# Wheeled dual-arm humanoid robot for goods handling

## Who needs it
System integrators build picking and machine-tending lines for factories and warehouses. Those sites were laid out for people, with floor-level bins, shelves, doors and ramps. The integrators want one mobile robot with two arms, two five-fingered hands and a head, which they can add to their own installations without rebuilding the site.

## Work it must do
- Lift 7.5 kg with each arm. At full stretch, short lifts are enough.
- Carry goods on the hand or by a handle, and pinch small, light items.
- Reach at least 750 mm from shoulder to fingertip.
- Pick from the floor and place on a shelf at 1.8 m.

## Getting about
- Drive at 0.8 m/s or more with the load held close.
- Cross 12 mm sills and 1:12 ramps.
- Pass an 800 mm wide doorway with its arms hanging. When travelling, be at most 800 mm long and 1.8 m high.
- Weigh no more than 200 kg.
- Detect obstacles at shin height over at least 220° around the front.

## Power
- 48 V DC, to suit the integrators' chargers.
- Five hours of mixed work on one charge, at an average draw of 290 W.

## Safety
- One button stops all motion.
- After a stop or a power failure, neither the body nor the goods may drop.
- A trapped person can be freed by moving the robot by hand.

## Fits with
- Integrators swap the hands for their own tools, so each arm must offer an ISO 9409-1-31.5-4-M5 flange.

## Setting and volume
- Dry indoor halls with hard floors.
- 100 robots a year.

Processes and suppliers are open.

---

## Loads that size the robot

A 7.5 kg load weighs 74 N. I place it in the palm, 100 mm beyond the hand's mounting face. The worst cases are:
- both arms loaded and level at full stretch
- the body bowed to the floor with both loads hanging
- the wheels crossing a sill.

Link masses are estimates until parts are weighed.

## From the floor to 1.8 m

**1. The shoulders must move.** My arm measures 835 mm to the fingertip (280 + 170 + 75 + 61 + 249) and 686 mm to the palm load. A fixed shoulder would have to sit below 835 mm to touch the floor and above 1,114 mm to serve the shelf. It can't do both.

**2. A lift and a bowing waist share the job.** The lift travels 700 mm and the waist bows 0 to 115°. With a lift alone, the shoulder would have to come down to about 835 mm. The waist would then be at 416 mm, and its 80 mm radius would run into the 383 mm deck. Bowed 90° with the lift down, the shoulders are 684 mm high and 205 mm ahead of the base, so the hands reach the floor in front of it. Fully raised, the shoulders are at 1,795 mm, level with the shelf.

**3. The lift column stands behind the body.** A two-stage telescope standing on the deck under the waist is at least 350 mm long when closed, so its top can't come below 733 mm. The waist has to reach 676 mm. In the rear column, two 16 mm arms pass through 24 mm slots to a carriage on two size 20 rails.

**4. The lift has two brakes.** The moving body and both loads come to about 70 kg, or 690 N. The 2.4 N m motor and a ball screw of 10 mm lead give about 1,300 N after losses. The screw carries its own 3 N m brake against 690 N × 10 mm / 2π = 1.1 N m, so it can hold the body if the belt breaks.

## Staying on its wheels

**5. Drive wheels on rockers.** Four castors and two rigidly mounted drive wheels would leave a drive wheel hanging over a dip. Each rocker carries one drive wheel and one rear castor, so the wheel always bears about two thirds of the pivot load. With the castors swivelled to their worst side, a 12 mm sill turns the rocker 12/197 + 7/317 rad = 4.8°. The stop is at 5°.

**6. Weight sits low.** The floor plate is 10 mm steel and the 13 kg battery stands on it. The controller holds the waist's moment to 230 N m. Tipping is estimated at 350 N m, still to be tested.

## Seventeen joints from four modules

**7. Hollow strain wave modules.** Each has a frameless motor, a spring-applied brake, two encoder rings and a crossed roller output bearing. The hollow centre takes the joint cables, which would snag outside an arm that twists ±160°. The three arm sizes share shaft bearings, encoder rings and drive board. Rated torque is at most motor torque × ratio × 0.65.

| Axis | Needed, N m | Rated / peak, N m |
|---|---|---|
| Waist | about 200, bowed 90° with loads hanging | 350 / 647 |
| Shoulder pitch, roll | 74 N × 0.686 m = 51, plus about 25 for the arm | 78 / 176 |
| Arm twist, elbow | 74 × 0.406 = 30, plus about 8 | 40 / 92 |
| Wrist pitch | 74 × 0.236 = 17.5, plus about 2.5 | 19.5 / 37 |
| Forearm twist, wrist roll | below wrist pitch | 19.5 / 37 |
| Neck yaw, pitch | about 3 | 19.5 / 37 |
| Each wheel, on the ramp | 75 N × 0.085 m = 6 | 20 / 55 |

The neck needs far less than it gets, but using the wrist's module avoids a fifth size.

**8. Structure.** The waist's drive-side arm takes the whole bowing moment. At the 230 N m limit, its share of the weight brings that to about 280 N m, or 6 MPa at its threaded end. A rail block sees about 2 kN at most against a 17.8 kN rating. Arm links are 6061-T6. Forks carry an idler bearing opposite the drive at shoulder and elbow, and a plain bush at the wrist.

## Hands that hook, carry and pinch

**9. Self-locking linear servos.** Each finger has one servo on a 9 mm lever, and a link bends the middle joint with the knuckle. At the tip, 70 N × 9 mm / 159 mm gives about 4 N, enough for light goods only. Heavier goods lie on the palm or hang in the locked fingers. Two small rotary servos swing and flex the thumb.

**10. A removable hand.** A bought six-axis force sensor provides the ISO flange. The hand's cable loops outside the forearm to an M8 plug, so a hand comes off with its screws, that plug and the force sensor's lead, which ends inside the hand.

## Seeing, stopping and power

**11. A gap round the base.** The lidar looks out between apron and shell. The gap's rear wall slopes back, which leaves about 33° behind each side, or some 245° in all. Cameras sit in head, chest and base.

**12. Stop and release.** One stop button is on the column's back and one low on the chest, where the controller keeps loads clear of it. Either opens two contactors and removes torque from the wheel and lift drives, and the joints' brakes close. A release button, below the stop button on the column's back, puts 24 V on the dead drive rail. That opens the brakes of wheels, arms and neck but gives no drive torque, so these can be moved by hand. With open brakes the 690 N on the lift would sink too, perhaps onto the trapped person. So the lift drive is set to keep both its brakes shut below 36 V, and the lift is wound by a ratchet on the top end of its screw, through a plugged hole in the column cap. Load and brakes resist with 1.1 + 3 + 3 = 7.1 N m, or 47 N on a 150 mm handle, and each turn moves the body 10 mm. The ratchet comes with the robot; after its use both brakes are tested. The waist's shaft is closed in and can't be wound. Its brake stays shut until a button of its own, 60 mm below the release button, is held along with that one, to free someone behind the torso.

**13. Battery.** A 30 Ah pack would miss the five hours by about two minutes, with no reserve for ageing: 48 V × 30 Ah / 290 W = 4.97 h. The bay can't grow, so the pack has denser cells, 40 Ah in a case of 200 × 270 × 170 mm: 48 V × 40 Ah / 290 W = 6.6 h.

**14. Cables.** One 11 mm harness hangs in a loop in the column and passes a slot and the waist's hollow hub to a fused distributor. Six thin cores in it serve the chest's stop button and the waist's release. From there, power and CAN run from board to board through 10 mm bores.

## Making 100 a year

- **Arm links, waist and torso frame:** milled or turned aluminium. Forks have a separate cheek so that a cutter reaches inside.
- **Lift spine:** extruded channel. The seats for rails and screw supports are milled in one set-up, which keeps them parallel.
- **Base and column covers:** 5052 sheet, 2 mm thick and 4 mm for the deck, laser cut, bent where needed.
- **Hand and finger bodies, head frame and neck cover:** PA12 printed from powder, which allows deep pockets without tools.
- **Torso covers and column foot:** moulded ABS, with 3 mm walls and 1° draft on the torso covers.
- **Visor:** clear tinted resin, printed and polished.
- **Bought:** gears, motors, bearings, brakes, rails, screw, battery, computer, sensors and castors.

## Assembly and service

1. Build the joint modules complete with brake and board.
2. Fit posts, rockers, castors and electrics to the floor plate, then the welded shell.
3. Build the lift on its spine, bolt it to the top plate and lower it onto the posts.
4. Add deck and column front.
5. Build waist, torso, head and arms as one upper body. Bring it in from the front, its two carriage arms through the slots.
6. Bolt those arms to the carriage from behind. They lie outside the spine, so the screws are in reach.
7. Close the column, then slide in the battery and fit the rear door.

The battery comes out through that door. The deck is forked round the column. With the column's rear panel off and the deck's four screws out, it slides forward and opens up the electrics.

## Check against the brief

- **7.5 kg per arm:** met for short lifts. At full stretch, shoulder and elbow use nearly all their rated torque and the wrist slightly more than its own, all at about half of peak.
- **Goods on the hand, by a handle or pinched:** to be tested.
- **Reach 750 mm:** met, 835 mm.
- **Floor to 1.8 m:** met on geometry; tipping is to be tested. Bowed with both loads, it can't also stretch its arms far forward.
- **0.8 m/s:** met with the load drawn in, 1 m/s. Bowed, reaching or raised, it creeps at 0.2 m/s.
- **Sill and ramp:** rocker travel is met on nominal sizes only, with 0.2° to spare. About 0.6 mm of wear on all castors, or of height error between them and the drive wheel, uses that up, so tolerances and a wear limit must be worked out. Torque on the ramp is met. Pushing the castors over the sill, and grip, are to be tested.
- **800 mm door:** met, about 665 mm over the hand cables. These loops are the widest points and can snag, so a guide that holds them closer to the forearm must be added.
- **Length and height:** met, 721 mm over the rear switch and 1,600 mm.
- **200 kg:** met at the specified 170 kg, to be weighed.
- **220° view:** met, about 245°, through a gap 149 to 197 mm above the floor.
- **48 V:** met, with a 48 V battery and a charging socket for 60 V and 20 A.
- **Five hours:** met on paper, 6.6 h. Five hours take 30.2 Ah, so the battery may lose 24% of its capacity with age.
- **One-button stop:** missed in front of a bowed body, whose chest faces the floor. Upright or raised, the chest's button is 0.85 to 1.55 m high and in reach; the stop itself is to be tested. For the bowed body the shoulders need buttons on the same circuit. The switch used elsewhere is 47 mm deep, but only about 36 mm lie between cover and shoulder module, so a shallower switch and its seat in the curved cover must be worked out.
- **Nothing drops:** the brakes can hold body and arms, the lift's with 3 N m each against 1.1 N m, the joints' with at least 1.8 times what the rated load puts on them; how far these sag before the brakes close is to be tested. Missed for pinched goods, because the thumb servos have no brake. These must become self-locking like the fingers' servos, and their room in the hand worked out.
- **Freeing a person:** to be tested. The lift stays braked and is wound by hand with 47 N (12). The waist opens only on its own button; how fast the body then bows, and released arms sink, against their shorted motors is part of the test. Missed for a hand caught in the self-locking fingers, which can't be pushed open: they need a release of their own.
- **ISO flange:** met, four M5 threads on a 31.5 mm circle, on the force sensor.
- **Dry halls:** met. The vents are open, so it must stay dry.
- **100 a year:** processes chosen for it, not costed.

## Not yet fit to work beside people

The model that follows still lacks the shoulders' stop buttons, the self-locking thumb servos and the fingers' release. No robot ships before all three are in.

design.py (build123d, millimetres) builds the pieces and their assembly, and ends with product, the parts list, where each made piece names the folder of its shop programs. Its other words: bodies: what moves as one, the first standing still; joins: how the copies of a body hold; joints: a tree, each at 0 in the pose drawn; stops: copies that meet at the end of a range; loops: pins that close a linkage; couples: gears, screws, belts and cables; rolls: how it runs on the floor; cables: drawn only; order: each copy with the way it comes from, and how far; show: about six seconds of the product at work; along: threaded on before the wire is fixed; bends: pressed aside as the other moves; yearly: how many are made in a year; spec: the ratings, loads, sizes and flows of such a product; drives: what moves each axis; tools: tool points with their payload. Part 1 of 6:

FILE: design.py
"""Cyborg a wheeled humanoid with a lift column, a bowing waist, two seven-axis arms and five-finger hands."""
import contextlib
import functools
import math
from bisect import bisect
from collections import namedtuple
from itertools import accumulate
from types import SimpleNamespace

from build123d import *


# ---------------------------------------------------------------- axes
DECK_Z, HEIGHT = 383, 1600
WAIST_Y, WAIST_Z = -150, 826
BODY_Y, SHOULDER_X, SHOULDER_H = 8, 238, 419  # shoulder centres, from the waist axis
YAW_H, PITCH_H = 494, 569  # the neck's axes above the waist axis
TWIST_DROP, UPPER_ARM = 125, 280  # below the shoulder: A3's seam, the elbow
FOREARM_DROP, FOREARM = 106, 170  # below the elbow: A5's seam, A6
WRIST, HAND_DROP = 75, 61  # A6 to A7, A7 to the tool flange
LIFT_DOWN, LIFT_UP = 150, 550  # as far as the slots allow
STANCE = {"left": (1.5, 0, 0, -5), "right": (0, -1, 4, 0)}  # how the arms hang: shoulder pitch, shoulder roll, elbow, wrist pitch

# ---------------------------------------------------------------- outer shapes
SHOULDER_R, SHOULDER_W, SHOULDER_EDGE, SHOULDER_BLEND, ARM_D = 49, 108, 5, 85, 86
ELBOW_R, ELBOW_W, ELBOW_EDGE, ELBOW_BLEND, FOREARM_D = 51, 100, 8, 85, 77
WRIST_R, WRIST_GAP, WRIST_W, CHEEK_R = 33.5, 58.5, 73, 32
# Torso, from the waist axis: height, half widths of the flat chest, of its bevel and of the flank, and y of the back.
TORSO_ROWS = ((60, 87, 122, 128, 112), (130, 93, 129, 136, 115), (200, 99, 136, 144, 118), (270, 106, 143, 153, 121),
              (340, 112, 150, 170, 124), (410, 118, 156, 183, 126), (480, 124, 160, 184, 126), (560, 130, 164, 184, 126))
CREASE_Y, CREASE_H, CHEST_LEAN, BEVEL_DEPTH = -136, 398, 0.1, 15
FLANK_FRONT, FLANK_REAR = -40, 55
TORSO_HEM, TAB_H, TAB_W = 88, 68, 186
# The slope of the shoulders: x, then its height over the y of ROOF_YS.
ROOF_YS = (CREASE_Y - 8, CREASE_Y, -95, -48, BODY_Y, 66, 135)
ROOF_ROWS = ((0, (386, CREASE_H, 461, 513, 539, 512, 440)), (60, (387, CREASE_H, 457, 504, 526, 503, 434)),
             (120, (389, CREASE_H, 444, 485, 504, 484, 420)), (190, (392, CREASE_H, 428, 463, 481, 462, 400)))
# The scoop in each flank, (y, z) at its floor and at its rim.
SCOOP_X, SCOOP_RIM_X = 122, 175
SCOOP_FLOOR = ((-84, 50), (-56, 225), (-25, 268), (40, 284), (150, 288))
SCOOP_RIM = ((-112, 50), (-82, 262), (-42, 312), (40, 330), (150, 334))
TORSO_WALL, DRAFT = 3, math.tan(math.radians(1))
# Head, from the pitch axis: height, half width, y of the face, y of the back, fullness of face and back.
HEAD_ROWS = ((-16, 47, -88, 50, 2.6, 2.2), (5, 57, -96, 62, 2.5, 2.2), (25, 63, -102, 74, 2.5, 2.3), (55, 70, -110, 86, 2.8, 2.4), (85, 75, -116, 92, 3.3, 2.4),
             (115, 75, -118, 93, 3.3, 2.4), (145, 71, -110, 88, 2.9, 2.4), (170, 60, -89, 75, 2.5, 2.3), (187, 41, -60, 52, 2.2, 2.2), (197, 11, -16, 14, 2, 2))
VISOR_EDGE = ((26, 5), (43, 54), (63, 85), (90, 127), (90, 210))  # half width over height
TEMPLE = ((-88, 70), (-80, 112, 60), (-61, 147, 60), (-43, 168, 25), (34, 168, 25), (48, 140, 60), (60, 70))  # the silver side above it, y and z
JAW_LINE = ((-120, -13), (-66, -13), (-48, 6), (-15, 17), (120, 21))  # the head's lower edge, y and z
EAR_PLATE = ((-58, -20), (-52, 70), (-44, 128, 30), (15, 148, 40), (60, 148), (68, 100, 60), (42, -20))
EAR_Y, EAR_H, EAR_D, EAR_X, EAR_STEP = 18, 76, 80, 76, 3.5
HEAD_WALL, VISOR_SINK, VISOR_WALL = 6, 1.5, 2.5
CAMERA_WINDOW, EYE_WINDOW, WINDOW_SINK = (84, 26), 20, 0.8  # sunk into the visor, in front of the lenses
GRILLE, MICROPHONES, MICROPHONE_D = (18, 46, 2), ((-40, 37), (EAR_Y, 30)), 2.5  # in each ear: holes, their circle and size; in each ear plate: y and z
NECK_R = 53
# Palm, from the tool flange: depth, x of palm side and back, y of thumb side and little finger's side, fullness.
PALM_ROWS = ((28, -15, 15, -24, 24, 2.5), (38, -20, 22, -38, 38, 3), (60, -21, 27, -46, 45, 3.6), (100, -20, 28, -48, 47, 4.5), (135, -18, 25, -48, 47, 5.5), (162, -16, 20, -47, 46, 6))

LOW, HIGH = (Align.CENTER, Align.CENTER, Align.MIN), (Align.CENTER, Align.CENTER, Align.MAX)
CUT, KEEP = Mode.SUBTRACT, Mode.INTERSECT


# ================================================================ features that many pieces have
def polar(r, angle):
    return r * math.cos(math.radians(angle)), r * math.sin(math.radians(angle))


def block(x, y, z, mode=Mode.ADD):
    """A box between two values of each coordinate."""
    with Locations((sum(x) / 2, sum(y) / 2, sum(z) / 2)):
        Box(abs(x[1] - x[0]), abs(y[1] - y[0]), abs(z[1] - z[0]), mode=mode)


def outline(points, plane=Plane.XY):
    """A sketch through (u, v) corners; a third number rounds that corner."""
    with BuildSketch(plane, mode=Mode.PRIVATE) as sketch:
        with BuildLine():
            Polyline([p[:2] for p in points], close=True)
        make_face()
        for u, v, r in (p for p in points if len(p) > 2):
            fillet(sketch.vertices().sort_by_distance((u, v, 0))[0], r)
    return sketch.sketch


def prism(points, plane, start, end, mode=Mode.ADD):
    """An outline extruded between two offsets of its plane."""
    extrude(outline(points, plane.offset(start)), amount=end - start, dir=plane.z_dir, mode=mode)


def turned(points, mode=Mode.ADD, at=Location()):
    """A profile of (diameter, z) corners revolved about z; a third number chamfers that corner."""
    corners = []
    for before, (d, z, *edge), after in zip([points[-1], *points], points, [*points[1:], points[0]]):
        here = Vector(d / 2, z)
        corners += [here + (Vector(p[0] / 2, p[1]) - here).normalized() * edge[0] for p in (before, after)] if edge else [here]
    revolve(outline([(c.X, c.Y) for c in corners], Plane(at * Plane.XZ.location)), Axis(at), mode=mode)


def rod(d, start, end, at=Location(), mode=Mode.ADD):
    with Locations(at * Pos(0, 0, (start + end) / 2)):
        Cylinder(d / 2, abs(end - start), mode=mode)


def seat(d, mouth, floor, at=Location(), lead=0.5):
    """A bore with a lead-in chamfer at its mouth."""
    way = math.copysign(lead, floor - mouth)
    turned([(0, mouth), (d + 2 * lead, mouth), (d, mouth + way), (d, floor), (0, floor)], CUT, at)


ALONG_X, ALONG_Y = Rot(0, 90, 0), Rot(-90, 0, 0)  # turn z onto x, onto y
AGAINST_X, AGAINST_Y, DOWN = Rot(0, -90, 0), Rot(90, 0, 0), Rot(180, 0, 0)
QUARTER = 90  # an output ring is turned so far where one link serves both arms, so that its dowels fit either way
SIDE, FRONT = Plane.YZ, Plane.XZ  # (y, z) with x out of it; (x, z) with -y out of it


def ease(t, a, b, slope=0):
    """From a, leaving with that slope, to b, arriving level."""
    t = min(max(t, 0), 1)
    return (1 + 2 * t) * (1 - t) ** 2 * a + t * (1 - t) ** 2 * slope + t * t * (3 - 2 * t) * b


def oval(z, x0, x1, y0, y1, front, rear, middle):
    """A full oval at height z, widest at y = middle. Fullness 2 is an ellipse, 6 nearly square."""
    x, half, edges = (x0 + x1) / 2, (x1 - x0) / 2, []
    for reach, power in ((y0 - middle, front), (y1 - middle, rear)):
        turns = [k * math.pi / 400 for k in range(401)]
        fine = [Vector(x + half * math.copysign(abs(math.cos(t)) ** (2 / power), math.cos(t)), middle + reach * (abs(math.sin(t)) ** (2 / power) if 0 < k < 400 else 0), z) for k, t in enumerate(turns)]
        run = [0, *accumulate((b - a).length for a, b in zip(fine, fine[1:]))]
        spots = [(bisect(run, s := run[-1] * k / 12) - 1, s) for k in range(1, 12)]
        points = [fine[0], *(fine[i] + (fine[i + 1] - fine[i]) * ((s - run[i]) / (run[i + 1] - run[i])) for i, s in spots), fine[-1]]
        ways = [Vector(0, way * reach, 0).normalized() * (run[-1] / 12) for way in (1, -1)]
        edges.append(Edge.make_spline(points, ways, parameters=list(range(13)), scale=False))
    return Wire(edges)


def even(rows, count):
    """Rows at even steps, on curves that pass through the given ones and never overshoot them."""
    steps = [math.hypot(b[0] - a[0], max(abs(v - u) for u, v in zip(a[1:], b[1:]))) for a, b in zip(rows, rows[1:])]
    rates = [[(v - u) / h for u, v in zip(a, b)] for a, b, h in zip(rows, rows[1:], steps)]
    slopes = [rates[0], *([2 * p * q / (p + q) if p * q > 0 else 0 for p, q in zip(a, b)] for a, b in zip(rates, rates[1:])), rates[-1]]
    out = []
    for i in range(count):
        s, k = i * sum(steps) / (count - 1), 0
        while k < len(steps) - 1 and s > steps[k]:
            s, k = s - steps[k], k + 1
        t, h = s / steps[k], steps[k]
        out.append([ease(t, a, b, h * p) + t * t * (t - 1) * h * q for a, b, p, q in zip(rows[k], rows[k + 1], slopes[k], slopes[k + 1])])
    return out


# ================================================================ the skin: bodies from which links and covers are cut
@functools.cache
def knuckle(radius, width, edge, tube, blend, length):
    """A barrel about y that flows down into a tube."""
    face, sections = radius - edge, []
    with BuildPart() as body:
        rod(2 * radius, -width / 2, width / 2, ALONG_Y)
        fillet(body.edges().filter_by(GeomType.CIRCLE), edge)
        split(bisect_by=Plane.XY)
        leave, taper = 0.85 * math.sqrt(radius ** 2 - tube ** 2 / 4), 0.7 * face
        for z in (blend * k / 20 for k in range(21)):
            def flow(r, start, end, stop):
                last = math.sqrt(r * r - min(z, start) ** 2)
                return last if z <= start else ease((z - start) / (stop - start), last, end, -start / last * (stop - start))
            half = flow(radius, leave, tube / 2, leave + 2.6 * (math.sqrt(radius ** 2 - leave ** 2) - tube / 2) * math.sqrt(radius ** 2 - leave ** 2) / leave)
            deep = ease((z - 0.9 * face) / (blend - 0.9 * face), width / 2, tube / 2)
            with BuildSketch(Plane.XY.offset(-z), mode=Mode.PRIVATE) as section:
                RectangleRounded(2 * half, 2 * deep, half - flow(face, taper, 0.3, blend))
            sections.append(section.sketch.face())
        loft(sections)
        extrude(sections[-1], amount=length - blend, dir=(0, 0, -1))
    return body.part


@functools.cache
def torso_body(inset=0):
    """The torso's outside before its flanks are scooped, or the room that lies so far within it."""
    walls, roof = [], []
    for z, chest, bevel, flank, back in TORSO_ROWS:
        front, side, back = CREASE_Y + CHEST_LEAN * (CREASE_H - z) + inset, flank - inset, back - inset
        ends = side - DRAFT * (BODY_Y - FLANK_FRONT)
        a, b, c, d, e = (chest - 0.2 * inset, front), (bevel - 0.6 * inset, front + BEVEL_DEPTH - 0.2 * inset), (ends, FLANK_FRONT), (ends, FLANK_REAR), (chest, back)
        with BuildSketch(Plane.XY.offset(z), mode=Mode.PRIVATE) as section:
            with BuildLine():
                for way in (1, -1):
                    p, q, r, s, t = ((way * x, y) for x, y in (a, b, c, d, e))
                    Line(p, q)
                    Bezier(q, (q[0] + 0.45 * (r[0] - q[0]), q[1] + 12), (r[0] - way * 22 * DRAFT, r[1] - 22), r)
                    Polyline(r, (way * side, BODY_Y), s)
                    Bezier(s, (s[0] - way * 40 * DRAFT, s[1] + 40), (t[0] + 0.7 * (s[0] - t[0]), back), t)
                Line(a, (-a[0], a[1]))
                Line(e, (-e[0], e[1]))
            make_face()
        walls.append(section.sketch.face())
    for x, heights in [(-x, h) for x, h in ROOF_ROWS[:0:-1]] + list(ROOF_ROWS):
        arch = [(y, z - inset * (1.1 + 0.6 * abs(y - BODY_Y) / 140)) for y, z in zip(ROOF_YS, heights)]
        with BuildSketch(SIDE.offset(x), mode=Mode.PRIVATE) as section:
            with BuildLine():
                add(Edge.make_spline([Vector(p) for p in arch], parameters=[float(y) for y in ROOF_YS]))
                Polyline(arch[-1], (arch[-1][0], 0), (arch[0][0], 0), arch[0])
            make_face()
        roof.append(section.sketch.face())
    with BuildPart() as body:
        loft(walls)
        loft(roof, mode=KEEP)
    return body.part


@functools.cache
def scoop(way, inset=0):
    """The room that a flank leaves for the arm."""
    rims = []
    for x, edge in ((SCOOP_X, SCOOP_FLOOR), (SCOOP_RIM_X, SCOOP_RIM)):
        edge = [(y - inset * (k < 3), z + inset * (k > 1)) for k, (y, z) in enumerate(edge)]
        with BuildSketch(Plane((way * (x - inset), 0, 0), (-way * DRAFT, 1, 0), (1, way * DRAFT, 0)), mode=Mode.PRIVATE) as section:
            with BuildLine():
                Line(edge[0], edge[1])
                Bezier(edge[1], (edge[1][0] + 5, edge[1][1] + 32), edge[2], edge[3])
                Polyline(edge[3], edge[4], (edge[4][0], edge[0][1]), edge[0])
            make_face()
        rims.append(section.sketch.face())
    with BuildPart() as room:
        loft(rims, ruled=True)
    return room.part


@functools.cache
def head_body(inset=0):
    """The head's outside, or a body so far within it."""
    rows, sections = even(HEAD_ROWS, 22), []
    for before, (z, half, face, back, full_face, full_back), after in zip([rows[0], *rows], rows, [*rows[1:], rows[-1]]):
        rise, spread = after[0] - before[0], after[1] - before[1]
        across, up = inset * rise / math.hypot(rise, spread), inset * spread / math.hypot(rise, spread)
        sections.append(oval(z + up, across - half, half - across, face + across, back - across, full_face, full_back, 0))
    return Solid.make_loft(sections)


@functools.cache
def palm_body(inset=0):
    """The left palm, or the room within it."""
    return Solid.make_loft([oval(-z, x0 + inset, x1 - inset, y0 + inset, y1 - inset, n, n, 0) for z, x0, x1, y0, y1, n in even(PALM_ROWS, 14)])


# ================================================================ screws and their holes
PRESS, SEATED, JOURNAL_FIT, SLIP, BOND, PRINT_FIT = 0.03, 0.02, 0.005, 0.05, 0.05, 0.3  # fits, on the diameter
CENTRED, FLOATING = 0.01, 0.02  # the play of the spigots that centre a gear, and of a bearing ring that slides into its seat
# Cap screws are of class 12.9, sunk and button screws of 10.9; all that go into metal are set with medium threadlocker.
# A set of screws. A place lies under the head, its z pointing out; the thread begins `grip` below it.
Screws = namedtuple("Screws", "head d length grip places")
Dowels = namedtuple("Dowels", "d length sunk places")  # a place lies on the face that the pin is pressed into, its z pointing out
THREAD_PITCH = {2: 0.4, 2.5: 0.45, 3: 0.5, 4: 0.7, 5: 0.8, 6: 1, 8: 1.25, 10: 1.5, 12: 1.75}
CLEARANCE = {2: 2.4, 2.2: 2.6, 2.5: 2.9, 2.9: 3.4, 3: 3.4, 4: 4.5, 5: 5.5, 6: 6.6, 8: 9, 10: 11}
CAP_HEAD = {2: 3.8, 2.2: 4.2, 2.5: 4.5, 2.9: 5.5, 3: 5.5, 4: 7, 5: 8.5, 6: 10, 8: 13, 10: 16}  # ISO 4762; pan heads for 2.2 and 2.9
COUNTERBORE = {2: 4.4, 2.2: 4.8, 2.5: 5, 2.9: 6.2, 3: 6, 4: 8, 5: 9.5, 6: 11, 8: 14, 10: 17}
SUNK_HEAD = 2.24  # ISO 10642, times the thread
STANDARD = {"Cap": "ISO4762 M", "Sunk": "ISO10642 M", "Button": "ISO7380 M", "Tapping": "TAPPING "}


def circle_of(count, d, at=Location(), start=0):
    return [at * Rot(0, 0, start + 360 * k / count) * Pos(d / 2, 0, 0) for k in range(count)]


def spots(points, z=0, at=Location(), turn=Location()):
    return [at * Pos(u, v, z) * turn for u, v in points]


def grid(us, vs):
    return [(u, v) for u in us for v in vs]


def both(v):
    return -v, v


def drill(places, profile):
    """One stepped hole of (diameter, z) corners at each place."""
    with BuildPart(mode=Mode.PRIVATE) as tool:
        turned([(0, profile[0][1]), *profile, *([(0, profile[-1][1])] if profile[-1][0] else [])])
    with Locations(*places):
        add(tool.part, mode=CUT)


def holes(places, d, depth):
    drill(places, [(d, 0), (d, -depth)])


def passes(screws, at=Location(), sink=0):
    """Clearance holes, with their countersinks, and counterbores `sink` high."""
    d, wide = CLEARANCE[screws.d], SUNK_HEAD * screws.d + 0.1
    if screws.head == "Sunk":
        head = [(round(wide + 0.05, 1), sink), (round(wide + 0.05, 1), (round(wide + 0.05, 1) - wide) / 2 + 0.05)] if sink else [(wide + 0.1, 0.1)]
        profile = [*head, (d, 0.05 - (wide - d) / 2)]
    else:
        profile = [(COUNTERBORE[screws.d], sink), (COUNTERBORE[screws.d], 0), (d, 0)] if sink else [(d, 0)]
    drill([at * p for p in screws.places], [*profile, (d, -screws.grip)])


def tapped(places, d, depth):
    """Blind threads, with the tap drill's run-on and point."""
    core, floor = d - THREAD_PITCH[d], depth + 2 * THREAD_PITCH[d]
    drill(places, [(d, 0), (d, -depth), (core, -depth), (core, -floor), (0, -floor - 0.18 * core)])


def mouths(screws, at=Location()):
    return [at * p * Pos(0, 0, -screws.grip) for p in screws.places]


def taps(screws, at=Location(), through=0):
    """The threads that these screws go into; pilot holes for tapping screws."""
    if screws.head == "Tapping":
        holes(mouths(screws, at), round(0.79 * screws.d, 1), through or screws.length - screws.grip + 1.5)
    elif through:
        holes(mouths(screws, at), screws.d, through)
    else:
        tapped(mouths(screws, at), screws.d, screws.length - screws.grip + 2 * THREAD_PITCH[screws.d])


def slip_bore(dowels):
    """The reamed hole that a pin slides into: its play takes up the error in the distance of two pins."""
    return dowels.d + (SLIP if dowels.d < 8 else 2 * SLIP)


def dowel_holes(dowels, at=Location(), pressed=False):
    """The reamed holes on one side of the face: the pins are tight below it, and slide into what lies above."""
    d, deep = (dowels.d, dowels.sunk) if pressed else (slip_bore(dowels), dowels.length - dowels.sunk + 0.5)
    drill([at * p * (Location() if pressed else DOWN) for p in dowels.places], [(d, 0), (d, -deep - 0.5), (0, -deep - 0.5 - 0.18 * d)])


def make_screw(head, d, length):
    wide = {"Sunk": SUNK_HEAD * d, "Button": 1.9 * d}.get(head, CAP_HEAD[d])
    high = {"Cap": d, "Sunk": 0, "Button": 0.55 * d, "Tapping": 0.83 * d}[head]
    crown = {"Cap": [(wide, high, 0.1 * d), (wide, 0), (d, 0)], "Sunk": [(wide, 0), (d, (d - wide) / 2)]}.get(head, [(0.5 * wide, high), (0.85 * wide, 0.55 * high), (wide, 0.2 * high), (wide, 0), (d, 0)])
    with BuildPart() as screw:
        turned([(0, high), *crown, (d, -length, 0.12 * d), (0, -length)])
        with BuildSketch(Plane.XY.offset(high)):
            RegularPolygon(0.4 * d if head == "Cap" else 0.32 * d, 6, major_radius=False)
        extrude(amount=-0.42 * d, mode=CUT)
    return screw.part


def make_pin(d, length):
    with BuildPart() as pin:
        turned([(0, 0), (d, 0, 0.1 * d), (d, length, 0.1 * d), (0, length)])
    return pin.part


def make_dowel(d, length):
    """Ground to m6, for a reamed hole."""
    return make_pin(d + 0.01, length)


def make_ring(bore, outside, width):
    with BuildPart() as ring:
        turned([(bore, 0), (outside, 0), (outside, width), (bore, width)])
    return ring.part


GROMMETS = {"Floor grommet": (20, 15, 10), "Neck grommet": (10, 6, 9), "Wrist grommet": (8, 5, 1.5), "Board grommet": (9, 4.5, 1.2),
            "Yaw grommet": (9, 7, 1.2)}  # hole, bore, wall; the last is for the neck's yaw board, which the camera cables pass too
SLEEVES = {"Loop sleeve": (6, 8 - BOND, 8)}  # bore, outside, length


def make_grommet(size):
    """z = 0 lies under its flange."""
    hole, bore, wall = size
    with BuildPart() as grommet:
        turned([(bore, 1), (hole + 3, 1, 0.4), (hole + 3, 0), (hole, 0), (hole, -wall), (hole + 1.2, -wall), (hole - 1, -wall - 1.5), (bore, -wall - 1.5)])
    return grommet.part


def make_outer_ring(bearing):
    """A sealed ball bearing's outer ring, with its balls and seals."""
    bore, outside, width = bearing
    land, lip = outside - 0.3 * (outside - bore), bore + 0.3 * (outside - bore) + 0.1
    with BuildPart() as ring:
        turned([(land, 0), (outside, 0, 0.2), (outside, width, 0.2), (land, width), (land, width - 0.3), (lip, width - 0.3), (lip, 0.3), (land, 0.3)])
    return ring.part


def make_inner_ring(bearing):
    bore, outside, width = bearing
    return make_ring(bore, bore + 0.3 * (outside - bore), width)


# ================================================================ joint modules
# z = 0 is the output face; the motor, brake, encoders and drive board lie behind it along +z.
PROUD, PILOT, SPIGOT, FLANGE = 1.5, 1, 0.8, 3.5  # output ring ahead of the case; a link's recess for it; the sections' spigots; end shield
# What the three arm sizes share: cable tube, shaft, bearings (bore, outside, width), brake (the shoulder's is longer), encoder rings, board.
# fit: how far the ground steel shaft is over the H7 bores of the wave generator and of the brake's hub. The loosest fit holds over twice the peak torque.
# seal: the lip seal between shaft and tube (outside, width). holds: the brake's torque in N m, 1.8 times or more what the rated load puts on it back through the gear (0.7).
# rings: the output's magnet ring, and the motor's track (outside, inside, outside).
ARM_CORE = SimpleNamespace(name="Arm", tube=12, tube_bore=10, tube_head=13, shaft_bore=13, wave=18, front=(20, 27, 4), rear=(17, 23, 4), lip=0.8, seal=(16, 3),
                           brake_name="Arm brake", brake=(46, 9), holds=0.32, hub=16, fit=0.04, brake_circle=41, brake_screw=(2, 16), rings=(19, 23, 28), post=1.7, board=(46, 1.2), lead=(3, 21))
SHOULDER_CORE = SimpleNamespace(**vars(ARM_CORE) | dict(brake_name="Shoulder brake", brake=(46, 14), holds=0.62, brake_screw=(2, 20)))
WAIST_CORE = SimpleNamespace(name="Waist", tube=28, tube_bore=25, tube_head=32, shaft_bore=30, wave=38, front=(40, 52, 7), rear=(35, 47, 7), lip=1.5, seal=(35, 4),
                             brake_name="Waist brake", brake=(90, 14), holds=3, hub=34, fit=0.05, brake_circle=80, brake_screw=(4, 25), rings=(38, 44, 54), post=2, board=(90, 1.6), lead=(6, 40))
BOARD_NOTCH, LEAD_ANGLE = (9, 4.5), 180  # width and depth of the cable notch in brake and board
FRONT_LIP, RING_T, RING_GAP, DOWEL_ANGLE = 0.6, 3, 1.4, 135  # the front bearing's shoulder; the output's magnet ring and its gap to the board; where the dowels stand
POLE, POLE_PAIRS = 1.2, 33  # the motor's ring: a pole's length, and how many pairs an arm joint has
# On the joint board: the mouths of the chain's two sockets and of the hand's, which face the middle (radius, angle); the pads of the motor's leads and of the brake's.
CHAIN_IN, CHAIN_OUT, HAND_OUTLET, PHASE_PADS, BRAKE_PADS = (10.5, 70), (10.5, -70), (10, 0), grid([-16.2], (8.6, 0, -8.6)), (-20, 7.2)


def joint_size(**sizes):
    s = SimpleNamespace(**sizes)
    core = s.core
    s.spline_z = s.ring + s.cup
    s.housing_z = s.spline_z + s.spline
    s.stack_z = s.housing_z + core.front[2] + 1 + s.winding
    s.shield_z = s.stack_z + s.stack + s.winding + 0.7
    s.rear = s.shield_z + core.lip + core.rear[2]
    s.board_z = s.rear + core.brake[1] + core.post
    s.ring_z = s.board_z - RING_GAP
    s.shaft_end = s.ring_z - RING_T - 0.3
    count, d, length, engaged = s.stack_screw
    s.stack_screws = Screws("Cap", d, length, length - engaged, [p * DOWN for p in circle_of(count, s.circle, Pos(0, 0, s.housing_z + engaged - length), 15)])
    count, d, length = s.boss_screw
    s.boss_screws = Screws("Cap", d, length, s.boss[1], circle_of(count, s.boss_circle, Pos(0, 0, s.ring + s.boss[1])))
    s.board_screws = Screws("Cap", *core.brake_screw, s.board_z + core.board[1] - s.rear, circle_of(3, core.brake_circle, Pos(0, 0, s.board_z + core.board[1])))
    s.out_holes = [p * DOWN for p in circle_of(s.out[0], s.out[2], start=180 / s.out[0] * (s.out[0] == 8))]
    s.mount_holes = circle_of(s.mount[0], s.mount[2], Pos(0, 0, s.rear - FLANGE), s.mount[3])
    s.dowels = Dowels(*s.dowel, [Rot(0, 0, a) * Pos(s.out[2] / 2, 0, 0) * DOWN for a in both(DOWEL_ANGLE)])
    return s


# od: over all. ring: output bearing. face: its inner ring. out, mount: screws (count, thread, circle, first angle). pitch: the gear's pitch circle.
# dowel: the two pins that clock a link on the output and back up its screws' friction (diameter, length, how deep in the ring).
# rated: at most the motor's torque times the ratio times 0.65, and within the gear's limit for average torque. peak: within its limit for starts and stops.
SIZE_17 = joint_size(name="17", core=ARM_CORE, od=60, ring=9, face=42, out=(12, 3, 32), cup=6.5, spline=6, pitch=43.2, pilot=49, boss=(27, 2.5), boss_circle=20, boss_screw=(8, 3, 8),
                     circle=55, stack_screw=(8, 2.5, 20, 5), stator=50, stack=8, winding=4, air=35, rotor=26, mount=(8, 2.5, 55, 0),
                     dowel=(2, 6, 3.5), ratio=120, rated=19.5, peak=37, gear="short cup hollow component set 17, 27 N m on average", motor="50 x 8, bore 26, 48 V, 0.25 N m", grams=(70, 60, 52, 12, 30, 83, 32))
SIZE_20 = joint_size(name="20", core=ARM_CORE, od=70, ring=12, face=50, out=(8, 4, 40), cup=21.3, spline=7.5, pitch=50.8, pilot=56, boss=(32, 3.5), boss_circle=24, boss_screw=(8, 4, 10),
                     circle=62, stack_screw=(6, 3, 40, 6), stator=50, stack=14, winding=4, air=35, rotor=26, mount=(4, 4, 60, 45),
                     dowel=(4, 8, 4.5), ratio=160, rated=40, peak=92, gear="hollow cup component set 20", motor="50 x 14, bore 26, 48 V, 0.42 N m", grams=(120, 130, 100, 50, 74, 112, 49))
SIZE_25 = joint_size(name="25", core=SHOULDER_CORE, od=85, ring=13, face=62, out=(8, 5, 48), cup=21.8, spline=10, pitch=63.5, pilot=68, boss=(40, 4.5), boss_circle=30, boss_screw=(8, 5, 12),
                     circle=75, stack_screw=(6, 4, 45, 7), stator=70, stack=10, winding=5, air=51, rotor=40, mount=(6, 4, 77.5, 30),
                     dowel=(5, 10, 6), ratio=160, rated=78, peak=176, gear="high-torque hollow cup component set 25, rated 87 N m", motor="70 x 10, bore 40, 48 V, 0.75 N m", grams=(200, 230, 190, 84, 126, 190, 72))
SIZE_40 = joint_size(name="40", core=WAIST_CORE, od=135, ring=20, face=100, out=(8, 8, 80), cup=28.6, spline=17, pitch=101.6, pilot=110, boss=(64, 7), boss_circle=50, boss_screw=(8, 8, 20),
                     circle=120, stack_screw=(8, 6, 65, 10), stator=100, stack=21, winding=6, air=76, rotor=62, mount=(8, 6, 112, 22.5),
                     dowel=(8, 20, 10), ratio=160, rated=350, peak=647, gear="high-torque hollow cup component set 40, rated 382 N m", motor="100 x 21, bore 62, 48 V, 3.4 N m", grams=(780, 900, 780, 340, 440, 720, 265))
SIZES = (SIZE_17, SIZE_20, SIZE_25, SIZE_40)
BAND_R, BAND_W = 48.5, 26  # the elbow's black ring, which holds a size 20 module by radial screws
BAND_SCREWS = Screws("Sunk", 4, 20, BAND_R - 0.5 - SIZE_20.od / 2, [Rot(0, 0, a) * Pos(BAND_R - 0.5, 0, SIZE_20.housing_z + 4.5) * ALONG_X for a in (60, 90, 120, 240, 270, 300)])
BAND_COLLAR = (72, 25.5, 28.5)  # on the size 20 gear case; it stops against the elbow's ring
CASE_DOWELS = Dowels(4, 16, 8, circle_of(2, SIZE_20.mount[2], Pos(0, 0, SIZE_20.rear), 90))  # through the end shield into the size 20 housing
LOCK_DOWEL = Dowels(4, 8, 4, [Pos(-SIZE_17.od / 2, 0, 33) * ALONG_X])  # from the forearm into the side of the size 17 housing


def output_screws(size, head, length, grip, keep=slice(None)):
    """The screws that hold a link on the output face."""
    return Screws(head, size.out[1], length, grip, [p * Pos(0, 0, grip) for p in size.out_holes[keep]])


def mount_screws(size, head, length, lip, keep=slice(None)):
    """The screws that draw a module against a link's lip, through its end shield."""
    return Screws(head, size.mount[1], length, lip + FLANGE, [p * Pos(0, 0, lip + FLANGE) for p in size.mount_holes[keep]])


def output_seat(size, at):
    """A link's pilot recess for the output ring."""
    seat(size.face + SLIP, PILOT, 0, at, 0.3)
    dowel_holes(size.dowels, at)


def make_output_bearing_outer(s):
    track, v, mid = s.face + 0.5, 0.2 * s.ring, (s.ring + PROUD) / 2
    with BuildPart() as ring:
        turned([(track, PROUD), (s.od, PROUD, 0.3), (s.od, s.ring), (s.pilot, s.ring), (s.pilot, s.ring - 1), (track, s.ring - 1), (track, mid + v), (track + 2 * v, mid), (track, mid - v)])
        passes(s.stack_screws)
        with Locations(*s.stack_screws.places):
            Cylinder(COUNTERBORE[s.stack_screws.d] / 2 + 0.2, s.ring, align=LOW, mode=CUT)
    return ring.part


def make_output_bearing_inner(s):
    v, mid = 0.2 * s.ring, (s.ring + PROUD) / 2
    with BuildPart() as ring:
        turned([(s.core.tube_head, 0, 1.5), (s.face, 0, 0.3), (s.face, mid - v), (s.face + 2 * v, mid), (s.face, mid + v), (s.face, s.ring), (s.core.tube_head, s.ring)])
        holes(s.out_holes, s.out[1], s.ring - 1)
        holes(mouths(s.boss_screws), s.boss_screws.d, s.ring - 2)
        holes(s.dowels.places, s.dowels.d, s.dowels.sunk)
    return ring.part


def make_gear_case(s):
    inside, pilot = s.pitch + 2, s.pilot - CENTRED
    with BuildPart() as case:
        turned([(inside, s.ring - SPIGOT), (pilot, s.ring - SPIGOT, 0.3), (pilot, s.ring), (s.od, s.ring, 0.3), (s.od, s.spline_z, 0.3), (pilot, s.spline_z), (pilot, s.spline_z + SPIGOT, 0.3), (inside, s.spline_z + SPIGOT)])
        if s is SIZE_20:
            d, start, end = BAND_COLLAR
            turned([(s.od - 1, start), (d, start, 0.3), (d, end), (s.od - 1, end)])
        passes(s.stack_screws)
    return case.part


def make_circular_spline(s):
    a, b, teeth = s.spline_z, s.housing_z, 1.002 * s.pitch  # the fine teeth are drawn as smooth faces
    with BuildPart() as ring:
        turned([(teeth, a + 1), (s.pilot, a + 1), (s.pilot, a), (s.od, a), (s.od, b), (s.pilot, b), (s.pilot, b - 1), (teeth, b - 1)])
        passes(s.stack_screws)
    return ring.part


def make_flexspline(s):
    d, wall, (boss, thick), top = 0.993 * s.pitch, 0.012 * s.pitch, s.boss, s.housing_z - 0.5
    with BuildPart() as cup:
        turned([(s.core.tube_head + SLIP, s.ring), (boss, s.ring), (boss, s.ring + 0.5), (d, s.ring + 0.5, 1.5), (d, top), (d - 3 * wall, top), (d - 3 * wall, s.ring + 0.5 + wall, 1),
                (boss, s.ring + 0.5 + wall), (boss, s.ring + thick), (s.core.tube_head + SLIP, s.ring + thick)])
        passes(s.boss_screws)
    return cup.part


def make_wave_generator(s):
    with BuildPart() as plug:
        a, b, race = s.spline_z, s.housing_z - 0.5, 0.82 * s.pitch
        turned([(s.core.wave, a), (0.95 * s.pitch, a), (0.95 * s.pitch, b), (race + 2, b), (race + 2, b - 1), (race - 2, b - 1), (race - 2, b), (s.core.wave, b)])
    return plug.part


def make_motor_housing(s):
    front, end, pilot, bearing = s.housing_z, s.rear - FLANGE, s.pilot - CENTRED, s.core.front
    with BuildPart() as housing:
        turned([(s.pitch + 2, front - SPIGOT), (pilot, front - SPIGOT, 0.3), (pilot, front), (s.od, front, 0.3), (s.od, end, 0.3), (s.stator + BOND, end, 0.4), (s.stator + BOND, s.stack_z),
                (s.stator - 2, s.stack_z), (s.stator - 2, front + FRONT_LIP + bearing[2]), (bearing[1] + FLOATING, front + FRONT_LIP + bearing[2], 0.3), (bearing[1] + FLOATING, front + FRONT_LIP),
                (bearing[1] - 1.6, front + FRONT_LIP), (bearing[1] - 1.6, front), (s.pitch + 2, front)])
        taps(s.stack_screws)
        tapped(s.mount_holes, s.mount[1], 2.4 * s.mount[1])
        if s is SIZE_20:
            taps(BAND_SCREWS)
            dowel_holes(CASE_DOWELS, pressed=True)
        if s is SIZE_17:
            holes([LOCK_DOWEL.places[0] * Pos(0, 0, 8)], LOCK_DOWEL.d, 9)
    return housing.part


def make_stator(s):
    a, b, coil = s.stack_z, s.stack_z + s.stack, (s.air + 2.6, s.stator - 3.6)
    with BuildPart() as stator:
        turned([(s.air, a), (coil[0], a), (coil[0], a - s.winding, 1), (coil[1], a - s.winding, 1), (coil[1], a), (s.stator, a), (s.stator, b), (coil[1], b),
                (coil[1], b + s.winding, 1), (coil[0], b + s.winding, 1), (coil[0], b), (s.air, b)])
        with Locations(*circle_of(18, s.air, Pos(0, 0, a))):
            Box(2, 1.2, s.stack, align=LOW, mode=CUT)  # slot mouths
    return stator.part


def make_rotor(s):
    with BuildPart() as rotor:
        rod(s.air - 1.2, s.stack_z - 1, s.stack_z + s.stack + 1)
        rod(s.rotor, s.stack_z - 1, s.stack_z + s.stack + 1, mode=CUT)
        with Locations(*circle_of(20, s.air - 1.2, Pos(0, 0, s.stack_z - 1))):
            Box(4, 0.5, s.stack + 2, align=LOW, mode=CUT)  # between the magnets
    return rotor.part


def shaft_seats(s):
    """The rotor shaft's ground seats (diameter, from, to): for the wave generator, the two bearings and the brake's hub."""
    core, step = s.core, s.housing_z - 0.5
    return ((core.wave + core.fit, s.spline_z, step), (core.front[0] + JOURNAL_FIT, step, s.housing_z + FRONT_LIP + core.front[2]),
            (core.rear[0] + JOURNAL_FIT, s.rear - core.rear[2], s.rear - 0.8), (core.hub + core.fit, s.rear, s.rear + 0.42 * core.brake[1]))


def make_rotor_shaft(s, stock=0):
    """stock: what is left on the seats for grinding."""
    core, collar, seat_end, end = s.core, s.stack_z - 1, s.stack_z + s.stack + 1, s.shaft_end
    (wave, nose, step), (front, _, shoulder), (rear, rear_start, rear_end), (hub, hub_start, hub_end) = ((d + stock, *ends) for d, *ends in shaft_seats(s))
    with BuildPart() as shaft:
        turned([(core.shaft_bore, nose + core.seal[1]), (core.seal[0], nose + core.seal[1]), (core.seal[0], nose, 0.2), (wave, nose, 0.5), (wave, step), (front, step, 0.3), (front, shoulder),
                (core.front[0] + 2, shoulder), (core.front[0] + 2, collar - 2), (s.rotor + 2, collar - 2), (s.rotor + 2, collar), (s.rotor - BOND, collar), (s.rotor - BOND, seat_end, 0.5),
                (core.rear[0] + 1.8, seat_end), (core.rear[0] + 1.8, rear_start), (rear, rear_start), (rear, rear_end), (hub, hub_start), (hub, hub_end),
                (core.hub - BOND, hub_end + 0.2), (core.hub - BOND, end, 0.3), (core.shaft_bore, end, 0.3)])
    return shaft.part


def make_shaft_seal(core):
    """A lip seal, its lip facing the gear at z = 0."""
    outside, width = core.seal
    with BuildPart() as seal:
        turned([(outside - 1.2, 0), (outside, 0), (outside, width, 0.2), (core.tube + 0.8, width), (core.tube, 0.8), (core.tube + 0.8, 0.4), (core.tube + 1.8, width - 0.8), (outside - 1.2, width - 0.8)])
    return seal.part


def make_end_shield(s):
    core, bearing, spigot = s.core, s.core.rear, s.stator + BOND + PRESS
    with BuildPart() as shield:
        turned([(bearing[1] - 1.6, s.shield_z), (spigot, s.shield_z, 0.3), (spigot, s.rear - FLANGE), (s.od, s.rear - FLANGE, 0.3), (s.od, s.rear, 0.3), (bearing[1] + FLOATING, s.rear, 0.3),
                (bearing[1] + FLOATING, s.rear - bearing[2]), (bearing[1] - 1.6, s.rear - bearing[2])])
        holes([p * Pos(0, 0, FLANGE) for p in s.mount_holes], CLEARANCE[s.mount[1]], FLANGE)
        taps(s.board_screws, through=s.rear - s.shield_z)
        rod(core.lead[0] + 0.2, s.shield_z, s.rear, Pos(polar(core.lead[1], LEAD_ANGLE)), CUT)  # the motor's leads
        if s is SIZE_20:
            holes(CASE_DOWELS.places, CASE_DOWELS.d + 0.2, FLANGE)  # the dowels only pass: the spigot centres the shield
    return shield.part


def make_cable_tube(s):
    """Lines the rotor shaft, and carries the output's turn back to its encoder ring. The shaft's lip seal runs on it."""
    core, step = s.core, s.ring + s.boss[1]
    with BuildPart() as tube:
        turned([(core.tube_bore, 2, 0.5), (core.tube_head + PRESS, 2, 0.4), (core.tube_head + PRESS, step), (core.tube, step), (core.tube, s.ring_z, 0.3), (core.tube_bore, s.ring_z, 0.3)])
    return tube.part


def board_notch(core, start, end):
    with Locations(Rot(0, 0, LEAD_ANGLE) * Pos(core.brake[0] / 2, 0, (start + end) / 2)):
        Box(2 * BOARD_NOTCH[1] * core.brake[0] / ARM_CORE.brake[0], BOARD_NOTCH[0] * core.brake[0] / ARM_CORE.brake[0], end - start, mode=CUT)


def make_brake(core):
    """Flange, armature and coil body; z = 0 lies on the end shield."""
    (od, long), disc = core.brake, 0.76 * core.brake[0]
    with BuildPart() as brake:
        turned([(core.rear[1] - 1.4, 0), (od, 0), (od, long), (core.rings[2] + 2, long), (core.rings[2] + 2, 0.36 * long), (disc + 1, 0.36 * long), (disc + 1, 0.16 * long), (core.rear[1] - 1.4, 0.16 * long)])
        with Locations(*circle_of(3, core.brake_circle, Pos(0, 0, long))):
            Cylinder(core.brake_screw[0] + 0.1, core.post, align=LOW)
        holes(circle_of(3, core.brake_circle, Pos(0, 0, long + core.post)), 1.1 * core.brake_screw[0], long + core.post)
        board_notch(core, 0, long)
    return brake.part


def make_brake_disc(core):
    """The disc and the toothed hub on which it floats, as one"""
    (od, long), bore, nose = core.brake, core.hub, core.rear[0] + 1.8
    with BuildPart() as disc:
        turned([(bore, 0), (nose, 0), (nose, 0.18 * long), (0.76 * od, 0.18 * long), (0.76 * od, 0.34 * long), (bore + 4, 0.34 * long), (bore + 4, 0.42 * long), (bore, 0.42 * long)])
    return disc.part


def make_motor_encoder_ring(core):
    """A steel cup whose face, at z = 0, bears short poles: their field has died away before it reaches the output's sensor."""
    _, inside, outside = core.rings
    floor = -RING_T - 0.3
    with BuildPart() as ring:
        turned([(core.hub, floor - 1.8), (outside, floor - 1.8), (outside, 0), (inside, 0), (inside, floor), (core.hub, floor)])
    return ring.part


def make_output_encoder_ring(core):
    """Two poles, so that the joint knows its angle at switch-on."""
    return make_ring(core.tube + BOND, core.rings[0], RING_T)


BOARD_HOLE = GROMMETS["Board grommet"][0]


def drive_board(core, hole):
    with BuildPart() as board:
        rod(core.board[0], 0, core.board[1])
        rod(hole, 0, core.board[1], mode=CUT)
        holes(circle_of(3, core.brake_circle, Pos(0, 0, core.board[1])), 1.1 * core.brake_screw[0], core.board[1])
        board_notch(core, 0, core.board[1])
    return board.part


def make_joint_board():
    return drive_board(ARM_CORE, BOARD_HOLE)


def make_waist_drive():
    with BuildPart() as drive:
        add(drive_board(WAIST_CORE, WAIST_CORE.tube_bore))
        with Locations(*circle_of(3, 54, Pos(0, 0, WAIST_CORE.board[1]))):
            Box(14, 28, 7, align=LOW)  # power stage, logic and plugs
        with Locations((WAIST_CORE.rings[0] / 2 - 2, 0, 0), (0, sum(WAIST_CORE.rings[1:]) / 4, 0)):
            Box(6, 6, RING_GAP - 0.3, align=HIGH)  # the read heads over the output's ring and the motor's
    return drive.part


# ================================================================ arms
# Each link is drawn for the left arm about its own joint: x outward, y to the rear, z up.
IDLER = (50.8, 63.5, 6.35)  # thin section bearing opposite the output
BOARD_ROOM = 48  # the bore round a module's brake and board
CAP_T, CAP_SINK, CAP_CIRCLE, SHOULDER_CAP, ELBOW_CAP, PLUG_D = 3, 2, 42, 79, 71, 60
CABLE_GROOVE = 22

# ---- shoulder
A1_FACE, A1_LIP, DISC_D, DISC_T = 62, 10, 100, 8  # A1's output face inboard of the shoulder centre; the silver disc on it
FORK_GAP, BARREL_R, BARREL_BOSS = 87.5, 48, (36, 31)
A1_AT = Pos(-A1_FACE, 0, 0) * AGAINST_X
A2_AT = Pos(0, -FORK_GAP / 2 - PILOT, 0) * ALONG_Y
A3_AT = Pos(0, 0, -TWIST_DROP + PILOT) * DOWN
A1_SCREWS = output_screws(SIZE_25, "Cap", 22, 13.5)
A1_DOWELS = SIZE_25.dowels._replace(length=18)  # through the disc into the barrel
A1_MOUNT = mount_screws(SIZE_25, "Cap", 20, A1_LIP)
A2_SCREWS = output_screws(SIZE_25, "Sunk", 16, SHOULDER_W / 2 - CAP_SINK - FORK_GAP / 2 - PILOT)
A2_SCREWS = A2_SCREWS._replace(places=[p for p in A2_SCREWS.places if (A2_AT * p).position.Z > -20])  # the cable groove takes the lowest two
A2_MOUNT = mount_screws(SIZE_25, "Cap", 16, 5.5)
A3_SCREWS = output_screws(SIZE_20, "Cap", 16, 9)
BRIDGE_OUT, BRIDGE_IN, CHEEK_END, FORK_POCKET, WINDOW_Y = 27, 42, 64, 52, 38  # the fork's bridge ends so far below the axis, outside and inside
CHEEK_SCREWS = Screws("Sunk", 4, 12, 4.5, [Pos(x, FORK_GAP / 2 + 4.5, -57) * ALONG_Y for x in both(15)])
SHOULDER_CAP_AT = Pos(0, CAP_SINK - SHOULDER_W / 2, 0) * AGAINST_Y
CAP_SCREWS = Screws("Sunk", 3, 6, CAP_T - 0.3, circle_of(4, CAP_CIRCLE, Pos(0, 0, CAP_T - 0.3)))
BARREL_CHANNEL = Pos(-SIZE_25.od / 2, FORK_GAP / 2 - 0.75, 0) * ALONG_Y, 8, 48  # place, diameter, depth


def make_shoulder_disc():
    with BuildPart() as disc:
        turned([(16, 0), (SIZE_25.face + SLIP, 0), (SIZE_25.face + SLIP, PILOT, 0.3), (DISC_D, PILOT, 0.5), (DISC_D, -DISC_T, 2), (16, -DISC_T, 0.5)])
        passes(A1_SCREWS)
        holes([p * DOWN for p in A1_DOWELS.places], slip_bore(A1_DOWELS), DISC_T)
    return disc.part


def make_shoulder_barrel():
    """Turns with A1 and holds the A2 module."""
    front, back, lip = -FORK_GAP / 2 + 0.75, FORK_GAP / 2 - 0.75, SIZE_25.rear
    with BuildPart() as barrel:
        rod(2 * BARREL_R, front, back, ALONG_Y)
        block((DISC_T - A1_FACE, 0), both(BARREL_BOSS[0]), both(BARREL_BOSS[1]))
        fillet(barrel.edges().filter_by(Axis.Y).filter_by(lambda e: abs(e.length - 2 * BARREL_BOSS[0]) < 0.1 and -45 < e.center().X < -30), 8.5)
        rod(IDLER[0] + 3, back, FORK_GAP / 2, ALONG_Y)
        turned([(0, FORK_GAP / 2), (IDLER[0] - FLOATING, FORK_GAP / 2), (IDLER[0] - FLOATING, FORK_GAP / 2 + IDLER[2], 0.3), (0, FORK_GAP / 2 + IDLER[2])], at=ALONG_Y)
        seat(SIZE_25.od + SLIP, PILOT + 0.75, lip, A2_AT)
        rod(BOARD_ROOM, 0, SHOULDER_W / 2, ALONG_Y, CUT)
        with BuildSketch(SIDE):  # the window through which A1's screws are driven
            RectangleRounded(2 * WINDOW_Y - 16, 2 * WINDOW_Y - 16, 26)
        extrude(amount=BARREL_R + 1, mode=CUT)
        passes(A2_MOUNT, A2_AT, sink=8)
        passes(A1_SCREWS, A1_AT, sink=20)
        dowel_holes(A1_DOWELS, A1_AT * Rot(0, 0, QUARTER))
        rod(12, 0, A1_FACE, AGAINST_X, CUT)
        holes([BARREL_CHANNEL[0]], *BARREL_CHANNEL[1:])
        rod(5, 0, BARREL_R + 1, Pos(0, back - 4, 0) * AGAINST_X, CUT)  # cross drilling for the cable
    return barrel.part


def make_shoulder_lid():
    """Closes the barrel's window flush."""
    with BuildPart() as lid:
        with BuildSketch(SIDE):
            RectangleRounded(2 * WINDOW_Y - 16 - PRINT_FIT, 2 * WINDOW_Y - 16 - PRINT_FIT, 26 - PRINT_FIT / 2)
        extrude(amount=BARREL_R + 1)
        rod(2 * BARREL_R, -WINDOW_Y, WINDOW_Y, ALONG_Y, KEEP)
        rod(SIZE_25.od + PRINT_FIT, -WINDOW_Y, WINDOW_Y, ALONG_Y, CUT)
    return lid.part


def cap_seat(d, at):
    rod(d + 0.3, 0, CAP_SINK + 1, at, CUT)


def shoulder_skin():
    return knuckle(SHOULDER_R, SHOULDER_W, SHOULDER_EDGE, ARM_D, SHOULDER_BLEND, TWIST_DROP)


def make_left_shoulder_fork():
    """The upper arm's top, with its front cheek on A2's output."""
    groove = CABLE_GROOVE / 2
    with BuildPart() as fork:
        add(shoulder_skin())
        block(both(60), (FORK_GAP / 2, 60), (-CHEEK_END, 60), CUT)
        with BuildSketch(FRONT.offset(FORK_GAP / 2)):
            Circle(SHOULDER_R + 0.2)
            Polygon((60, -BRIDGE_OUT), (60, 60), (-60, 60), (-60, -BRIDGE_IN), (0, -BRIDGE_IN), (0, -BRIDGE_OUT), align=None)
        extrude(amount=-FORK_GAP - 1, mode=CUT)
        with BuildSketch(FRONT.offset(FORK_GAP / 2 + PILOT + 3.25)):
            with Locations((0, (groove - SHOULDER_R - 4) / 2)):
                SlotCenterToCenter(SHOULDER_R + 4 - groove, CABLE_GROOVE, rotation=90)
        extrude(amount=-FORK_GAP - 10, mode=CUT)
        rod(SIZE_25.face + SLIP, 0, PILOT, A2_AT, CUT)
        dowel_holes(SIZE_25.dowels, A2_AT)
        rod(FORK_POCKET, 0, -TWIST_DROP + PILOT + A3_SCREWS.grip, mode=CUT)
        output_seat(SIZE_20, A3_AT)
        rod(12, 0, -TWIST_DROP, mode=CUT)
        cap_seat(SHOULDER_CAP, SHOULDER_CAP_AT)
        passes(A2_SCREWS, A2_AT)
        passes(A3_SCREWS, A3_AT)
        taps(CAP_SCREWS, SHOULDER_CAP_AT, through=A2_SCREWS.grip)
        taps(CHEEK_SCREWS)
    return fork.part


def mirrored(piece):
    with BuildPart() as other:
        mirror(piece, Plane.YZ)
    return other.part


def make_right_shoulder_fork():
    return mirrored(make_left_shoulder_fork())


def idler_seat(at, mouth, cap):
    """at: on the cap's seat, z outward. The bearing goes in from the inside, at z = mouth."""
    seat(IDLER[1] - PRESS, mouth, mouth + IDLER[2], at)
    rod(PLUG_D, mouth, 0, at, CUT)
    cap_seat(cap, at)


REAR_CAP_AT = Pos(0, SHOULDER_W / 2 - CAP_SINK, 0) * ALONG_Y


def make_shoulder_cheek():
    """The fork's rear cheek, with the idler; a piece of its own so that the fork can be milled"""
    with BuildPart() as cheek:
        add(shoulder_skin())
        block(both(60), (FORK_GAP / 2, 60), (0.1 - CHEEK_END, 60), KEEP)
        idler_seat(REAR_CAP_AT, FORK_GAP / 2 - SHOULDER_W / 2 + CAP_SINK, SHOULDER_CAP)
        passes(CHEEK_SCREWS, sink=8)
    return cheek.part


def screwed_cap(d):
    with BuildPart() as cap:
        turned([(0, 0), (d, 0, 0.3), (d, CAP_T, 1), (0, CAP_T)])
        passes(CAP_SCREWS, sink=1)
    return cap.part


def plug_cap(d, plug):
    """Hollow over the drive board's sockets; bedded in silicone, and prised off to reach them."""
    with BuildPart() as cap:
        turned([(0, CAP_T / 2), (plug - 2.8, CAP_T / 2), (plug - 2.8, -1.4), (plug - BOND, -1.4, 0.3), (plug - BOND, 0), (d, 0, 0.3), (d, CAP_T, 1), (0, CAP_T)])
    return cap.part


def make_shoulder_cap():
    return screwed_cap(SHOULDER_CAP)


def make_shoulder_plug():
    return plug_cap(SHOULDER_CAP, PLUG_D)


# ---- upper arm and elbow; origin on the elbow's axis
TUBE_END, TUBE_LIP, PLINTH_D, NECK_BLEND = 53, 3, 76, 6.5
A3_BELOW = Pos(0, 0, UPPER_ARM) * A3_AT
A3_REAR = UPPER_ARM - TWIST_DROP + PILOT - SIZE_20.rear

A3_MOUNT = mount_screws(SIZE_20, "Button", 40, A3_REAR - TUBE_END)
A4_FACE, A4_IDLER, CUP_D, SLOT_FLOOR = 41.5, 40, 82, 42
A4_AT = Pos(A4_FACE, 0, 0) * AGAINST_X * Rot(0, 0, 180)
A4_SCREWS = output_screws(SIZE_20, "Sunk", 14, ELBOW_W / 2 - CAP_SINK - A4_FACE)
A4_SCREWS = A4_SCREWS._replace(places=[p for p in A4_SCREWS.places if (A4_AT * p).position.Z > -15])
HUB_FLANGE = 3
HUB_SCREWS = mount_screws(SIZE_20, "Sunk", 14, HUB_FLANGE)
ELBOW_CAP_AT, ELBOW_PLUG_AT = Pos(ELBOW_W / 2 - CAP_SINK, 0, 0) * ALONG_X, Pos(CAP_SINK - ELBOW_W / 2, 0, 0) * AGAINST_X
HUB_CABLE = Pos(0, 0, SIZE_20.rear + 5.3) * Rot(0, 0, LEAD_ANGLE) * ALONG_X  # the cable's way into the hub
RING_CABLE_X, RING_CABLE_D, RING_GROOVE = -7, 7, 8.6  # the way from A3's board to A4's


def make_arm_tube():
    top = UPPER_ARM - TWIST_DROP - 0.5
    mouth, ledge = BAND_COLLAR[0] + 0.5, top - BAND_COLLAR[2]
    with BuildPart() as tube:
        turned([(PLINTH_D + SLIP, TUBE_END, 0.5), (ARM_D, TUBE_END, 1.5), (ARM_D, top, 0.5), (mouth, top, 0.5), (mouth, ledge), (SIZE_20.od + SLIP, ledge, 0.5), (SIZE_20.od + SLIP, A3_REAR),
                (BOARD_ROOM, A3_REAR), (BOARD_ROOM, A3_REAR - TUBE_LIP), (PLINTH_D + SLIP, A3_REAR - TUBE_LIP)])
        passes(A3_MOUNT, A3_BELOW)
        holes([A3_BELOW * p * DOWN for p in CASE_DOWELS.places], slip_bore(CASE_DOWELS), TUBE_LIP)
    return tube.part


def make_elbow_ring():
    """The black band: it holds the A4 module, and its plinth holds A3's."""
    top = A3_REAR - TUBE_LIP
    y = math.sqrt((BAND_R + NECK_BLEND) ** 2 - (TUBE_END - NECK_BLEND) ** 2)
    with BuildPart() as ring:
        with BuildSketch(SIDE):
            Polygon((0, 0), (y, TUBE_END - NECK_BLEND), (y, TUBE_END), (-y, TUBE_END), (-y, TUBE_END - NECK_BLEND), align=None)
            with Locations(*[(u, TUBE_END - NECK_BLEND) for u in both(y)]):
                Circle(NECK_BLEND, mode=CUT)
            Circle(BAND_R)
        extrude(amount=BAND_W / 2, both=True)
        turned([(0, TUBE_END), (PLINTH_D, TUBE_END), (PLINTH_D, top, 0.5), (0, top)])
        seat(SIZE_20.od + SLIP, -BAND_W / 2, BAND_W / 2, ALONG_X)
        rod(BOARD_ROOM, TUBE_END + 6, top, mode=CUT)
        rod(RING_CABLE_D, SIZE_20.od / 2 + 1.5, top, Pos(RING_CABLE_X, 0, 0), CUT)
        prism([(-RING_GROOVE / 2, 30), (RING_GROOVE / 2, 30), (RING_GROOVE / 2, CUP_D / 2, 4.2), (-RING_GROOVE / 2, CUP_D / 2, 4.2)], SIDE, -BAND_W / 2, RING_CABLE_X + RING_CABLE_D / 2 + 1, CUT)
        passes(A3_MOUNT, A3_BELOW)
        dowel_holes(CASE_DOWELS, A3_BELOW)
        passes(BAND_SCREWS, A4_AT, sink=2)
    return ring.part


def make_elbow_hub():
    """On the A4 module's back; it carries the idler."""
    foot, step = SIZE_20.rear, A4_FACE + A4_IDLER
    with BuildPart() as hub:
        turned([(BOARD_ROOM, foot), (SIZE_20.od + 2, foot), (SIZE_20.od + 2, foot + HUB_FLANGE), (IDLER[0] + 2.4, foot + HUB_FLANGE), (IDLER[0] + 2.4, step), (IDLER[0] - FLOATING, step), (IDLER[0] - FLOATING, step + IDLER[2], 0.3), (BOARD_ROOM, step + IDLER[2])])
        passes(HUB_SCREWS, sink=8)
        rod(4.5, 0, SIZE_20.od, HUB_CABLE, CUT)
    return hub.part


# ---- forearm: two halves that clamp the A5 module
A5_SUNK, CLAMP_GAP = 10, 0.3
A5_AT = Pos(0, 0, -FOREARM_DROP - A5_SUNK)
A5_MODULE = A5_AT * Rot(0, 0, LEAD_ANGLE)  # its cable notch faces the loop's exit
CLAMP_SCREWS = Screws("Cap", 3, 14, 7 + CLAMP_GAP / 2, [Pos(-7, y, -z) * AGAINST_X for y, z in grid(both(33.8), (62, 97))])
LOOP_EXIT = Pos(FOREARM_D / 2, 0, -61) * ALONG_X


def forearm_half(way):
    with BuildPart() as half:
        add(knuckle(ELBOW_R, ELBOW_W, ELBOW_EDGE, FOREARM_D, ELBOW_BLEND, FOREARM_DROP - 0.5), rotation=(0, 0, 90))
        block((way * CLAMP_GAP / 2, way * 60), both(60), (-120, 60), KEEP)
        with BuildSketch(SIDE):
            Circle(BAND_R + 1)
            with Locations((0, 60 - SLOT_FLOOR)):
                Rectangle(120, 120)
        extrude(amount=BAND_W / 2 + 0.5, both=True, mode=CUT)
        rod(CUP_D, 0, way * (A4_FACE - PILOT if way > 0 else A4_IDLER), ALONG_X, CUT)
        rod(SIZE_17.od, 0, SIZE_17.rear, A5_AT, CUT)
        rod(BOARD_ROOM + 2, 0, FOREARM_DROP + A5_SUNK - 30, A5_AT, CUT)
    return half.part


def make_forearm_outer():
    groove = CABLE_GROOVE / 2 - 4
    with BuildPart() as half:
        add(forearm_half(1))
        rod(SIZE_20.face + SLIP, 0, PILOT, A4_AT, CUT)
        dowel_holes(SIZE_20.dowels, A4_AT)
        dowel_holes(LOCK_DOWEL, A5_MODULE, pressed=True)
        rod(LOCK_DOWEL.d, 0, 1, A5_MODULE * LOCK_DOWEL.places[0], CUT)
        with BuildSketch(SIDE):
            with Locations((0, (groove - CUP_D / 2 + 1) / 2)):
                SlotCenterToCenter(CUP_D / 2 - 1 - groove, 2 * groove, rotation=90)
        extrude(amount=A4_FACE + 3, mode=CUT)
        cap_seat(ELBOW_CAP, ELBOW_CAP_AT)
        passes(A4_SCREWS, A4_AT)
        taps(CAP_SCREWS, ELBOW_CAP_AT, through=A4_SCREWS.grip)
        taps(CLAMP_SCREWS)
        holes([LOOP_EXIT * Pos(0, 0, 12)], 8, 30)
    return half.part


def make_forearm_inner():
    with BuildPart() as half:
        add(forearm_half(-1))
        idler_seat(ELBOW_PLUG_AT, A4_IDLER - ELBOW_W / 2 + CAP_SINK, ELBOW_CAP)
        with BuildSketch(SIDE.offset(CLAMP_SCREWS.places[0].position.X)):  # notches for the screws' heads
            with Locations(*[(p.position.Y + math.copysign(11.3, p.position.Y), p.position.Z) for p in CLAMP_SCREWS.places]):
                SlotCenterToCenter(20, 8.5)
        extrude(amount=-40, mode=CUT)
        passes(CLAMP_SCREWS)
    return half.part


def make_elbow_cap():
    return screwed_cap(ELBOW_CAP)


def make_elbow_plug():
    return plug_cap(ELBOW_CAP, PLUG_D)
